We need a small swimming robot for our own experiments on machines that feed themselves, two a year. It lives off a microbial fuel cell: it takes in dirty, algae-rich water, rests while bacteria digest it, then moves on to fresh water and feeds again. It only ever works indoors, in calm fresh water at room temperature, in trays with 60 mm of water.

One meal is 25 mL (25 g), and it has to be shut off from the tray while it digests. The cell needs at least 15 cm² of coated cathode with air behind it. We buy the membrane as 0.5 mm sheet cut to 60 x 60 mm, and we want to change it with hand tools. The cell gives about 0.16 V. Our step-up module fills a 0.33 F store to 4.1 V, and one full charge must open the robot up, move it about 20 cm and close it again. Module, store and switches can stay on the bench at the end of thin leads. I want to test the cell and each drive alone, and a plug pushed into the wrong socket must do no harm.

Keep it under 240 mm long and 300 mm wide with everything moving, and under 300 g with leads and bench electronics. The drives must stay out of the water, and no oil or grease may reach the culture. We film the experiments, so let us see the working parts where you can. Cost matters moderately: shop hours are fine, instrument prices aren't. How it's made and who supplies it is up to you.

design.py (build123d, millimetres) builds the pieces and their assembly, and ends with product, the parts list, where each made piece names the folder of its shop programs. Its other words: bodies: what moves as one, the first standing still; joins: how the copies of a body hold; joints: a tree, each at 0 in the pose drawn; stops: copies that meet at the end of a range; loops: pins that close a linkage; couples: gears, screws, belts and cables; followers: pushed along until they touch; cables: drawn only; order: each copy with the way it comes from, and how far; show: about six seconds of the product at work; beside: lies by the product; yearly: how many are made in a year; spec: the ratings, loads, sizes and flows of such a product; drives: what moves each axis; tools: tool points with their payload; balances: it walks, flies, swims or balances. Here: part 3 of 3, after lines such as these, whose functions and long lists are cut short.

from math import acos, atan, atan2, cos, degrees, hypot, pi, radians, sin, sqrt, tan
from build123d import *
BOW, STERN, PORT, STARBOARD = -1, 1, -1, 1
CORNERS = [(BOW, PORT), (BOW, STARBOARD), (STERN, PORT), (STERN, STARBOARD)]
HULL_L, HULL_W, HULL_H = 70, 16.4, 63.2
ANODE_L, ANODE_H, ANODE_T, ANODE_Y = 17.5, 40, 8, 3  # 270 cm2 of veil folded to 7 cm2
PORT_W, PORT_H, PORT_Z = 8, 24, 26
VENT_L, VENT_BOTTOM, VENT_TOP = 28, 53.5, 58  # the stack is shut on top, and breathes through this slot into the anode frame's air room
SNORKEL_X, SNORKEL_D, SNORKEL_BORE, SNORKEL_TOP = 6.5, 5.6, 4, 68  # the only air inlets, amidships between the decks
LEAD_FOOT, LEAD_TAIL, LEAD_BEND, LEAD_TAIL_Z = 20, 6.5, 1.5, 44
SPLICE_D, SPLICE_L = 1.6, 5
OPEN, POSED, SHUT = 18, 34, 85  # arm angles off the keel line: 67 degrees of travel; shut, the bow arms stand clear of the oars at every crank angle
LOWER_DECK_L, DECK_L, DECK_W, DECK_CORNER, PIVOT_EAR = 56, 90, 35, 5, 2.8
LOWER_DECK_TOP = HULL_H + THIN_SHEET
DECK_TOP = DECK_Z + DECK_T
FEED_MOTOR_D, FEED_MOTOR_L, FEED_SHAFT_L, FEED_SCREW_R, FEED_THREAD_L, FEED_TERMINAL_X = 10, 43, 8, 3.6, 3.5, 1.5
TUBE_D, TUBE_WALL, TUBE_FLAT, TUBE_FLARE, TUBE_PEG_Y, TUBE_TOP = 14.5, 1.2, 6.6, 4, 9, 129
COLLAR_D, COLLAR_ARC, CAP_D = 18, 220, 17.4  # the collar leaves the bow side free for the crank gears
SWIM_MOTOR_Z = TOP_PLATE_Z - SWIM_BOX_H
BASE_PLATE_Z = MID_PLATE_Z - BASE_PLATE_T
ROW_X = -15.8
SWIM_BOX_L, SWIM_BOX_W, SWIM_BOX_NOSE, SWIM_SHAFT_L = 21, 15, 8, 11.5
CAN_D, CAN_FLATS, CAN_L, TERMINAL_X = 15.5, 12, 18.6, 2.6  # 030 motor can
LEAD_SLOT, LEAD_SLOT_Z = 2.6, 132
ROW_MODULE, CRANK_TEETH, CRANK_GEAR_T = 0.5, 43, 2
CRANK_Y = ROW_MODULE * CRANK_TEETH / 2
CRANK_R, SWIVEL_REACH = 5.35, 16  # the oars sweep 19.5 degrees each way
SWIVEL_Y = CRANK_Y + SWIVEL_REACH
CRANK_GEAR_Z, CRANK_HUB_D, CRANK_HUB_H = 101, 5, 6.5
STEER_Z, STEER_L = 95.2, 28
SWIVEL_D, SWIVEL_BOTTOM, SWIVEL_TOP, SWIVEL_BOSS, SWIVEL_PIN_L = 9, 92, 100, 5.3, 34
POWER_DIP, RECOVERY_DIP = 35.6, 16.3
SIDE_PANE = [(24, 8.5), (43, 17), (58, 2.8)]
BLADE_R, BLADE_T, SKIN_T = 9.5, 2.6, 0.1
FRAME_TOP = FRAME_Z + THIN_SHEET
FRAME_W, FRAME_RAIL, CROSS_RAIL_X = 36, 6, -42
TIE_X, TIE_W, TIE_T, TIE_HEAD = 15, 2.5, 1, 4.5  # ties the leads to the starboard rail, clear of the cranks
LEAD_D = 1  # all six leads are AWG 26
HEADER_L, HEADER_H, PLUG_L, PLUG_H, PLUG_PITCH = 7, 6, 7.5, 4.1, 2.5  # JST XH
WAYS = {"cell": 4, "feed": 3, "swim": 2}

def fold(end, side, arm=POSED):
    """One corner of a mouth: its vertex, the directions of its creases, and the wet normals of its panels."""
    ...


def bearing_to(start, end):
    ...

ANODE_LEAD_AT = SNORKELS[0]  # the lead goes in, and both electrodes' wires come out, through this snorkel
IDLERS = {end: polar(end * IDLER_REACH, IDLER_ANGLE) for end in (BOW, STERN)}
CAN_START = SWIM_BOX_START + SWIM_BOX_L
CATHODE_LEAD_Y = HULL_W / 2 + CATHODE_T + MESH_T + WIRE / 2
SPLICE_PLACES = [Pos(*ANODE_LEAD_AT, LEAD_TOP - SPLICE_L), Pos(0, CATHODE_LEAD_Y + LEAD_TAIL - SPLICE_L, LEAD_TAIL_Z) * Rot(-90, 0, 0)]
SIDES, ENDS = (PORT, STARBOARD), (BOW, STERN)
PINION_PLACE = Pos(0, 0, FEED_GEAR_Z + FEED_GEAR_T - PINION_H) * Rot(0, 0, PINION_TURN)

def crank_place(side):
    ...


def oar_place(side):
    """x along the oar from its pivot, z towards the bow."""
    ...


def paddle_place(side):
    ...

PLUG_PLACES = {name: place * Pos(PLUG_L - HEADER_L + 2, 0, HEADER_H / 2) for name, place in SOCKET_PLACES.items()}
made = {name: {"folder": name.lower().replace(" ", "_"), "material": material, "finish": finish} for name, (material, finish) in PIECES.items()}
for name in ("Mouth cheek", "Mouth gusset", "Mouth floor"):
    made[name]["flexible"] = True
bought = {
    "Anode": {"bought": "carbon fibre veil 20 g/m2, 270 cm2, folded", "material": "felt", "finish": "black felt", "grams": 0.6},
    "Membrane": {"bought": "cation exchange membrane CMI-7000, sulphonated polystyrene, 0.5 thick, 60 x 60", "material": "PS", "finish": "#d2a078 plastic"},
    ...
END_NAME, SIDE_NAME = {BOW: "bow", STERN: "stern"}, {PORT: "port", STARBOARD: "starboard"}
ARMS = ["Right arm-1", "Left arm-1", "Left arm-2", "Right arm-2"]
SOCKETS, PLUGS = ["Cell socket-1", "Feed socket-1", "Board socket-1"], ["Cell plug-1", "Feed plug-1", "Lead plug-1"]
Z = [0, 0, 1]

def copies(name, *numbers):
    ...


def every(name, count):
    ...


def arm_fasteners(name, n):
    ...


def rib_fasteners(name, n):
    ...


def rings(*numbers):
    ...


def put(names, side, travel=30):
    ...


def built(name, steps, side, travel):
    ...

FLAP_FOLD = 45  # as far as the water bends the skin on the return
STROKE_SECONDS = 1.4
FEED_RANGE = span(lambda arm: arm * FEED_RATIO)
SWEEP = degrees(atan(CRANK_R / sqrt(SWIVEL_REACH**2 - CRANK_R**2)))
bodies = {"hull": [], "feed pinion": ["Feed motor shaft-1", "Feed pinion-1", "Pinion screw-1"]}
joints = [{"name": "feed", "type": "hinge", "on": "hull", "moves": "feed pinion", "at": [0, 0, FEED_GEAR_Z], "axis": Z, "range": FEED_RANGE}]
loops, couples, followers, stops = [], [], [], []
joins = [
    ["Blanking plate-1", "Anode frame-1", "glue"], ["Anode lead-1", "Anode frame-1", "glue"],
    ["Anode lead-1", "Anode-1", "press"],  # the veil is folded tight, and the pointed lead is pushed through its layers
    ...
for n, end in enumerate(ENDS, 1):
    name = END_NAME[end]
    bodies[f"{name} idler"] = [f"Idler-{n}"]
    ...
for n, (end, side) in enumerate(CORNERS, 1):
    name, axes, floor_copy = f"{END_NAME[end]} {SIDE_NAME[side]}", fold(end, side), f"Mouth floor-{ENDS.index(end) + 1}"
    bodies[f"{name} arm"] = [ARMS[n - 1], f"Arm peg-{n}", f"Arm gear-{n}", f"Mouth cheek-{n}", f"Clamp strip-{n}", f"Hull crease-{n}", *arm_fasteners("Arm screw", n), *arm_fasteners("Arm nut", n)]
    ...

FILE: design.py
# Oars: each crank pushes its block round, the steering rod turns the swivel, and the oar rides over the sill.
for n, side in enumerate(SIDES, 1):
    name, crank = SIDE_NAME[side], "row" if side == PORT else "starboard crank"
    paddle, flap, swivel = (f"{name.title()} {piece}-1" for piece in ("paddle", "flap", "swivel"))
    bodies[f"{name} crank"] = [f"Crank gear-{n}", f"Set screw-{n}", "Swim motor shaft-1" if side == PORT else "Crank shaft-1"]
    bodies[f"{name} swivel"] = [swivel, f"Bearing outer ring-{n}"]
    bodies[f"{name} block"] = [f"Crank block-{n}", f"Crank pin-{n}", f"Steering rod-{n}", f"Oar pin-{n}", f"Oar shim-{n}", f"Pin clip-{n + 4}", *copies("Bearing inner ring", n + 2, n + 4)]
    bodies[f"{name} oar"] = [f"Oar hub-{n}", *copies("Bearing outer ring", n + 2, n + 4), f"Oar screw-{n}", f"Oar rod-{n}", paddle, f"Paddle skin-{n}"]
    bodies[f"{name} flap"] = [flap]
    hinge_ends = [(paddle_place(side) * Pos(x, side * y, -SKIN_T / 2)).position for x, y in SIDE_PANE[::2]]
    joints += [
        {"name": crank, "type": "hinge", "on": "hull", "moves": f"{name} crank", "at": [ROW_X, side * CRANK_Y, BASE_PLATE_Z], "axis": [0, 0, -1]},
        {"name": f"{name} sweep", "type": "hinge", "on": "hull", "moves": f"{name} swivel", "at": [ROW_X, side * SWIVEL_Y, SWIVEL_TOP], "axis": Z, "range": [-SWEEP, SWEEP]},
        {"name": f"{name} reach", "type": "slide", "on": f"{name} swivel", "moves": f"{name} block", "at": [ROW_X, side * SWIVEL_Y, STEER_Z], "axis": [0, -side, 0], "range": [0, 2 * CRANK_R]},
        {"name": f"{name} dip", "type": "hinge", "on": f"{name} block", "moves": f"{name} oar", "at": list(oar_place(side).position), "axis": [side, 0, 0], "range": [0, POWER_DIP - RECOVERY_DIP]},
        {"name": f"{name} flap", "type": "hinge", "on": f"{name} oar", "moves": f"{name} flap", "at": list((hinge_ends[0] + hinge_ends[1]) / 2), "axis": list((hinge_ends[1] - hinge_ends[0]).normalized() * -side), "range": [0, FLAP_FOLD], "flexes": f"Paddle skin-{n}", "holds_by": "load"},
    ]
    loops.append({"between": [f"{name} block", f"{name} crank"], "at": [ROW_X, side * (CRANK_Y + CRANK_R), CRANK_GEAR_Z + CRANK_GEAR_T / 2], "axis": Z})
    followers.append({"joint": f"{name} dip", "between": [f"Oar rod-{n}", swivel], "toward": -1})
    stops.append({"joint": f"{name} flap", "at": 0, "between": [flap, paddle]})
    joins += [
        [f"Bearing inner ring-{n}", f"Swivel pin-{n}", "press"], [f"Bearing outer ring-{n}", swivel, "press"], *[[clip, f"Swivel pin-{n}", "snap"] for clip in copies("Pin clip", n, n + 2)],
        [f"Steering rod-{n}", f"Crank block-{n}", "glue"], [f"Oar pin-{n}", f"Crank block-{n}", "press"], [f"Pin clip-{n + 4}", f"Oar pin-{n}", "snap"],
        *[[ring, f"Oar hub-{n}", "press"] for ring in copies("Bearing outer ring", n + 2, n + 4)],
        [f"Oar rod-{n}", paddle, "glue"], [f"Paddle skin-{n}", paddle, "glue"], [f"Paddle skin-{n}", flap, "glue"],
    ]
couples.append({"follows": "starboard crank", "drive": "row", "ratio": -1, "between": ["Crank gear-2", "Crank gear-1"]})

ABOVE, BELOW, AHEAD, ASTERN = (0, 0, 1), (0, 0, -1), (-1, 0, 0), (1, 0, 0)
ABEAM = {side: (0, side, 0) for side in SIDES}


def way(place, *direction):
    """A direction of a piece, as it lies in the robot."""
    return (place * Pos(*direction)).position - place.position


order = [
    put("Anode frame-1", ABOVE), put(every("Insert", 2), ABOVE, 10), put("Blanking plate-1", ABEAM[PORT]), put("Anode-1", ABEAM[STARBOARD]),
    *built("anode lead", [put("Anode lead-1", ABOVE), put("Splice-1", ABOVE, 10)], ABOVE, 60), put(every("Stud", 6), ABEAM[PORT], 60), put("Ring gasket-3", ABEAM[STARBOARD]),
    *built("cathode", [
        put("Membrane-1", ABOVE), {"put": ["Cathode-1"], "in_place": "poured"},
        *built("collector", [put("Mesh-1", ABOVE), put("Cathode lead-1", ABEAM[STARBOARD], 10), put("Splice-2", ABEAM[STARBOARD], 10)], ABEAM[STARBOARD], 10),
    ], ABEAM[STARBOARD], 30),
]
for n, side in enumerate(SIDES, 1):
    layers = [f"Ring gasket-{n}", f"Inner frame-{n}", f"Open gasket-{n}", f"Air frame-{n}", f"Open gasket-{n + 2}", f"Cover-{n}"]
    order += [*[put(name, ABEAM[side]) for name in layers], put(copies("Stack nut", *range(6 * n - 5, 6 * n + 1)), ABEAM[side], 10)]
# The mouths' drive is built and timed on the bench, where each arm's boss lies on the anvil while its gear is pressed home.
drive = [put("Lower deck-1", ABOVE), put(every("Deck screw", 4), BELOW, 20), put(every("Deck spacer", 4), ABOVE, 20), put(every("Steel nut", 2) + every("Deck nut", 2), ABOVE, 15), put(every("Gear pin", 6), ABOVE, 15)]
for n, arm in enumerate(ARMS, 1):
    drive += built(f"arm {n}", [put(arm, ABOVE), put(f"Arm peg-{n}", ABOVE, 10), put(f"Arm gear-{n}", ABOVE, 15)], ABOVE, 30)
drive += [put(every("Idler", 2), ABOVE, 15), *built("upper deck", [
    put("Upper deck-1", ABOVE), put(every("Frame post", 4), ABOVE, 10), put(["Feed motor-1", "Feed motor shaft-1"], ABOVE, 15), put(every("Motor screw", 2), BELOW, 15), put("Feed pinion-1", BELOW, 10), put("Pinion screw-1", way(PINION_PLACE, 1, 0, 0), 10), put("Motor tube-1", ABOVE, 45),
], ABOVE, 20), put(copies("Deck nut", 3, 4, 5, 6), ABOVE, 10)]
order += [*built("drive", drive, ABOVE, 20), put(every("Cell screw", 2), ABOVE, 20)]

# Each mouth is bonded on the bench over a form, the boot first, then the strips, then the panels, and goes onto the hull whole.
for m, end in enumerate(ENDS, 1):
    mouth = [put(f"Keel boot-{m}", ABOVE)]
    corners = [(n, fold(*corner)) for n, corner in enumerate(CORNERS, 1) if corner[0] == end]
    for n, axes in corners:
        wet, side = axes["wet gusset"], CORNERS[n - 1][1]
        gusset_steps = [put(f"Mouth gusset-{n}", ABOVE), put(f"Lip rib-{n}", -wet, 10), put(rib_fasteners("Rib screw", n), wet, 10), put(rib_fasteners("Rib nut", n), -wet, 10)]
        mouth += [
            put(f"Floor crease-{n}", -wet, 10), put(f"Cheek crease-{n}", -wet, 10), put(f"Hull crease-{n}", ABEAM[side], 10),
            *built(f"gusset {n}", gusset_steps, -wet, 10), put(f"Mouth cheek-{n}", -axes["wet cheek"], 10),
        ]
    mouth.append(put(f"Mouth floor-{m}", BELOW, 10))
    order += built(f"{END_NAME[end]} mouth", mouth, (end, 0, 0), 70)
    for n, axes in corners:
        order += [put(f"Clamp strip-{n}", axes["wet cheek"], 5), put(arm_fasteners("Arm screw", n), axes["wet cheek"], 10), put(arm_fasteners("Arm nut", n), -axes["wet cheek"], 5)]
outriggers = [put("Float frame-1", ABOVE)]
for n, end in enumerate(ENDS, 1):
    pair, out, back = (2 * n - 1, 2 * n), (end, 0, 0), (-end, 0, 0)
    outriggers += built(f"{END_NAME[end]} arch", [
        put(f"Arch post-{n}", ABOVE), *[put(name, out, 10) for name in copies("Leg", *pair)], put(f"Arch lap-{n}", out, 10), put(copies("Float", *pair), out, 10), put(copies("Float screw", *pair), back),
    ], ABOVE, 40)
    outriggers += [put(copies("Arch screw", *pair), ABOVE, 20), put(copies("Arch nut", *pair), BELOW, 10)]
order += [*built("outriggers", outriggers, ABOVE, 110), put(every("Frame screw", 4), ABOVE, 15)]
gearbox = [
    put("Middle plate-1", ABOVE), put("Crank bush-1", BELOW, 10), put("Base plate-1", BELOW, 10), put("Crank shaft-1", ABOVE, 15), put("Motor cradle-1", ABOVE, 10),
    put(["Swim gearbox-1", "Swim motor-1", "Swim motor shaft-1"], ABOVE, 20), put("Top plate-1", ABOVE, 10), put(every("Plate screw", 3), BELOW), put(copies("Steel nut", 3, 4, 5), ABOVE, 10),
]
# Each side's linkage is built on the bench, and hangs in the gearbox by one set screw and one clip.
for n, side in enumerate(SIDES, 1):
    swivel = f"{SIDE_NAME[side].title()} swivel-1"
    gearbox += built(f"linkage {n}", [
        put(f"Crank block-{n}", ABOVE), put(f"Steering rod-{n}", ABEAM[side], 15), put(f"Oar pin-{n}", ASTERN, 15),
        *built(f"hub {n}", [put(f"Oar hub-{n}", ABOVE), put(rings(n + 2), AHEAD, 10), put(rings(n + 4), ASTERN, 10)], AHEAD, 15),
        put(f"Oar shim-{n}", AHEAD, 5), put(f"Pin clip-{n + 4}", way(oar_place(side), -1, 0, 0), 5),
        put(f"Crank gear-{n}", ABOVE, 10), put(f"Crank pin-{n}", ABOVE, 15),
        *built(f"swivel {n}", [put(f"Swivel pin-{n}", ABOVE), put(rings(n), BELOW, 10), put(swivel, BELOW, 10), put(f"Pin clip-{n}", ABEAM[side], 5)], ABEAM[side], 25),
    ], BELOW, 40)
    gearbox += [put(f"Set screw-{n}", way(crank_place(side), 0, -1, 0), 15), put(f"Pin clip-{n + 2}", ABEAM[side], 10)]
order += [*built("gearbox", gearbox, ABOVE, 60), *built("holder", [put("Motor holder-1", ABOVE), put("Holder insert-1", ASTERN, 10)], ABOVE, 15), put("Foot screw-1", ABOVE, 15), put("Holder screw-1", ASTERN, 10)]
for n, side in enumerate(SIDES, 1):
    paddle, flap = (f"{SIDE_NAME[side].title()} {piece}-1" for piece in ("paddle", "flap"))
    order += built(f"oar {n}", [put(paddle, ABOVE), put(f"Paddle skin-{n}", ASTERN, 10), put(flap, AHEAD, 10), put(f"Oar rod-{n}", way(oar_place(side), -1, 0, 0), 10)], way(oar_place(side), 1, 0, 0), 25)
    order.append(put(f"Oar screw-{n}", AHEAD, 10))
order.append({"put": ["Cable tie-1"], "in_place": "tied"})
order += built("bench board", [put("Bench board-1", ABOVE), put(SOCKETS, ABOVE, 10), put(every("Rubber foot", 4), BELOW, 10), put(PLUGS, ASTERN, 10)], ABOVE, 20)

# Rails. Nothing electronic rides on the robot. The cell and each motor has its own pair of leads, with a plug of its own width at the bench board.
#   Cell, 0.16 V, 0.13 mA: from the splices on cathode and anode (grey) to J1.1 and J1.4, into the step-up module A1.
#   Store, 4.1 V: A1 charges the 0.33 F capacitor C1, whose resistance is under 1 ohm; D1 guards it against a reversed charger.
#   Bus, 4.1 V, 0.12 A: the store through the resettable fuse F1; J2 takes the logger or a charger.
#   Swim motor: the bus, the on-off switch SW1, J4.2 (red), the motor, J4.1 (black).
#     It draws 15 mA when rowing (0.0015 N m on average), 39 mA at its rated 0.01 N m, and 0.1 A stalled at 0.03 N m.
#   Feed motor, 12 mA: the bus, the current limiter Q1, the reversing centre-off switch SW2, J3.3 (blue), the motor, J3.1 (yellow).
#     The limiter drops 0.4 V in running, draws nothing with SW2 centred, and holds the motor to 23 mA, or 0.06 N m, at the arms' stops.
#   One charge opens the mouths (6 s), rows twelve strokes (17 s) and shuts them (9 s), and leaves 2.8 V in the store.
# Opening SW1 and centring SW2 cuts both drives. There are no brakes, encoders or sensors.
# The leads lie on the table; afloat, the board stands astern, and they trail from the tie clear of the starboard oar.
TABLE = LEAD_D / 2


def lead(colour, plug, side, start, lane, table):
    """From its terminal under the tie, down the starboard side, forward over the table, and into the outer way on that side of its plug."""
    y, z = FRAME_W / 2 - (lane - 0.5) * LEAD_D, FRAME_TOP + LEAD_D / 2
    end = (PLUG_PLACES[plug] * Pos(0, side * (WAYS[plug] - 1) * PLUG_PITCH / 2)).position
    tied = [[(TIE_X + way * TIE_W, y, z), ASTERN] for way in (-1, 1)]
    falling = [[(TIE_X + 6 + lane, FRAME_W / 2 + 4, z)], [(TIE_X + 4 + lane, 33, 62)], [(TIE_X - 4 + lane, 42, 22)]]
    lying = [[(*spot, TABLE), (Vector(after) - Vector(spot)).normalized()] for spot, after in zip(table, [*table[1:], (end.X, end.Y)])]
    points = [*start, *tied, *falling, *lying, [tuple(end), AHEAD]]
    return {"d": LEAD_D, "finish": colour + " plastic", "through": [["hull", *map(list, point)] for point in points]}


def swim_lead(side):
    """Astern from its tag, between the can and the cradle's post."""
    y, z = CAN_START + CAN_L + 1.2, SWIM_MOTOR_Z + CAN_FLATS / 2
    over = z + (1 - side) * 0.6
    return [[(ROW_X + side * TERMINAL_X, y, over - 0.3 * (1 - side)), ASTERN], [(ROW_X + SWIM_BOX_W / 2, y, over), ASTERN], [(3 - side, 22, 112)], [(4 - side, 19 + side, 98)], [(5.5, 16 + side, 88)]]


def feed_lead(side):
    x = side * 0.6
    return [
        [(side * FEED_TERMINAL_X, 0, DECK_TOP + FEED_MOTOR_L + 2), ABOVE], [(x, -1.5, TUBE_TOP - 1), ABOVE], [(x, 4, LEAD_SLOT_Z), ABEAM[STARBOARD]], [(x, CAP_D / 2, LEAD_SLOT_Z), ABEAM[STARBOARD]],
        [(4 + side, 16, 122)], [(5.5, 13 - side, 92)],
    ]


def cell_lead(splice_place, side, rise):
    """Out of its splice, up the snorkel, over its rim away from the idler, and low over the lower deck between a spacer and the other idler."""
    snorkel = Pos(*ANODE_LEAD_AT, SNORKEL_TOP) * Rot(0, 0, bearing_to(IDLERS[BOW], ANODE_LEAD_AT))
    across, x, z = -side * 0.6, side * 0.6 - 1, LOWER_DECK_TOP + LEAD_D
    start = [(splice_place * Pos(0, 0, SPLICE_L)).position, way(splice_place, 0, 0, 1)]
    over_rim = [[(snorkel * Pos(-0.4, across, -2.4)).position, ABOVE], [(snorkel * Pos(2.8, across, 0.8)).position, way(snorkel, 1, 0, 0)]]
    return [start, *rise, *over_rim, [(x, 13, z), ABEAM[STARBOARD]], [(x, DECK_W / 2, z), ABEAM[STARBOARD]], [(x + 2, 23, 74)], [(7, 20 + side, FRAME_TOP + 1)]]


def up_the_flue():
    """The cathode's wire rises along the cover, and runs in through the slot to the snorkel."""
    bend, y, z, x = 3 * LEAD_D, CATHODE_LEAD_Y + LEAD_TAIL, (VENT_BOTTOM + VENT_TOP) / 2, ANODE_LEAD_AT[0] + 1.3
    return [[(0, y + bend, LEAD_TAIL_Z + bend), ABOVE], [(0, y + bend, z - bend), ABOVE], [(0, y, z), ABEAM[PORT]], [(x, ANODE_Y + bend, z), ABEAM[PORT]], [(x, ANODE_Y, z + bend), ABOVE]]


cables = [
    lead("red", "swim", 1, swim_lead(1), 3, [(6, 78), (-18, 96), (-55, 112), (-112, 143), (-160, 150)]),
    lead("black", "swim", -1, swim_lead(-1), 4, [(3, 75), (-20, 93), (-56, 108), (-112, 136), (-160, 147)]),
    lead("blue", "feed", 1, feed_lead(-1), 5, [(0, 70), (-22, 87), (-58, 103), (-112, 124), (-160, 140)]),
    lead("yellow", "feed", -1, feed_lead(1), 6, [(-2, 55), (-50, 54), (-88, 76), (-120, 107), (-160, 134)]),
    lead("light grey", "cell", 1, cell_lead(SPLICE_PLACES[0], -1, []), 2, [(-10, 50), (-51, 51), (-90, 74), (-122, 105), (-161, 129)]),
    lead("light grey", "cell", -1, cell_lead(SPLICE_PLACES[1], 1, up_the_flue()), 1, [(-9, 48), (-52, 49), (-91, 72), (-124, 104), (-162, 122)]),
]


def stroke(turns):
    """One turn of the cranks from the middle of the pull; the flaps fold back on the return."""
    finish = round(degrees(acos(CRANK_R / SWIVEL_REACH)))
    stages = [(finish, 0, finish), (180, FLAP_FOLD, 180 - finish), (360 - finish, 0, 180 - finish), (360, 0, finish)]
    return [{"move": {"row": 360 * turns + crank, "port flap": flap, "starboard flap": flap}, "seconds": round(STROKE_SECONDS * swept / 360, 2), "steady": True} for crank, flap, swept in stages]


product = {
    "name": "A swimming robot that feeds its microbial fuel cell",
    "yearly": 2,
    "pieces": made | bought,
    "bodies": bodies, "joins": joins, "joints": joints, "loops": loops, "couples": couples, "followers": followers, "stops": stops,
    "drives": [
        {"joint": "row", "by": ["Swim gearbox-1", "Swim motor shaft-1"], "rated": 0.01, "peak": 0.03, "speed": 300, "brake": False},
        {"joint": "feed", "by": ["Feed motor-1", "Feed motor shaft-1"], "rated": 0.03, "peak": 0.06, "speed": 27, "brake": False},
    ],
    "balances": True,
    "tools": [{"on": "Anode frame-1", "at": [0, 0, PORT_Z], "payload_kg": 0.025}],  # one meal
    "spec": {
        "grams": 260,
        "volts": 4.1,
        "work": [
            {"drive": "feed", "by": "motor", "out": "bow port arm", "travel": SHUT - OPEN, "newtons": 12, "rated": 30},
            {"drive": "row", "by": "motor", "out": "port sweep", "travel": 39, "newtons": 3, "rated": 10},
        ],
        "flows": [{"of": "water", "bar": 0.005, "in": [1 - HULL_L / 2, 0, PORT_Z], "out": [HULL_L / 2 - 1, 0, PORT_Z], "bore": 3}],
    },
    "beside": ["Bench board-1"],
    "cables": cables,
    "order": order,
    "show": [{"move": {"feed": FEED_RANGE[0]}, "seconds": 0.5}, *stroke(0), *stroke(1), {"move": {"feed": FEED_RANGE[1]}, "seconds": 1.5}, {"move": {"feed": 0}, "seconds": 1}],
}
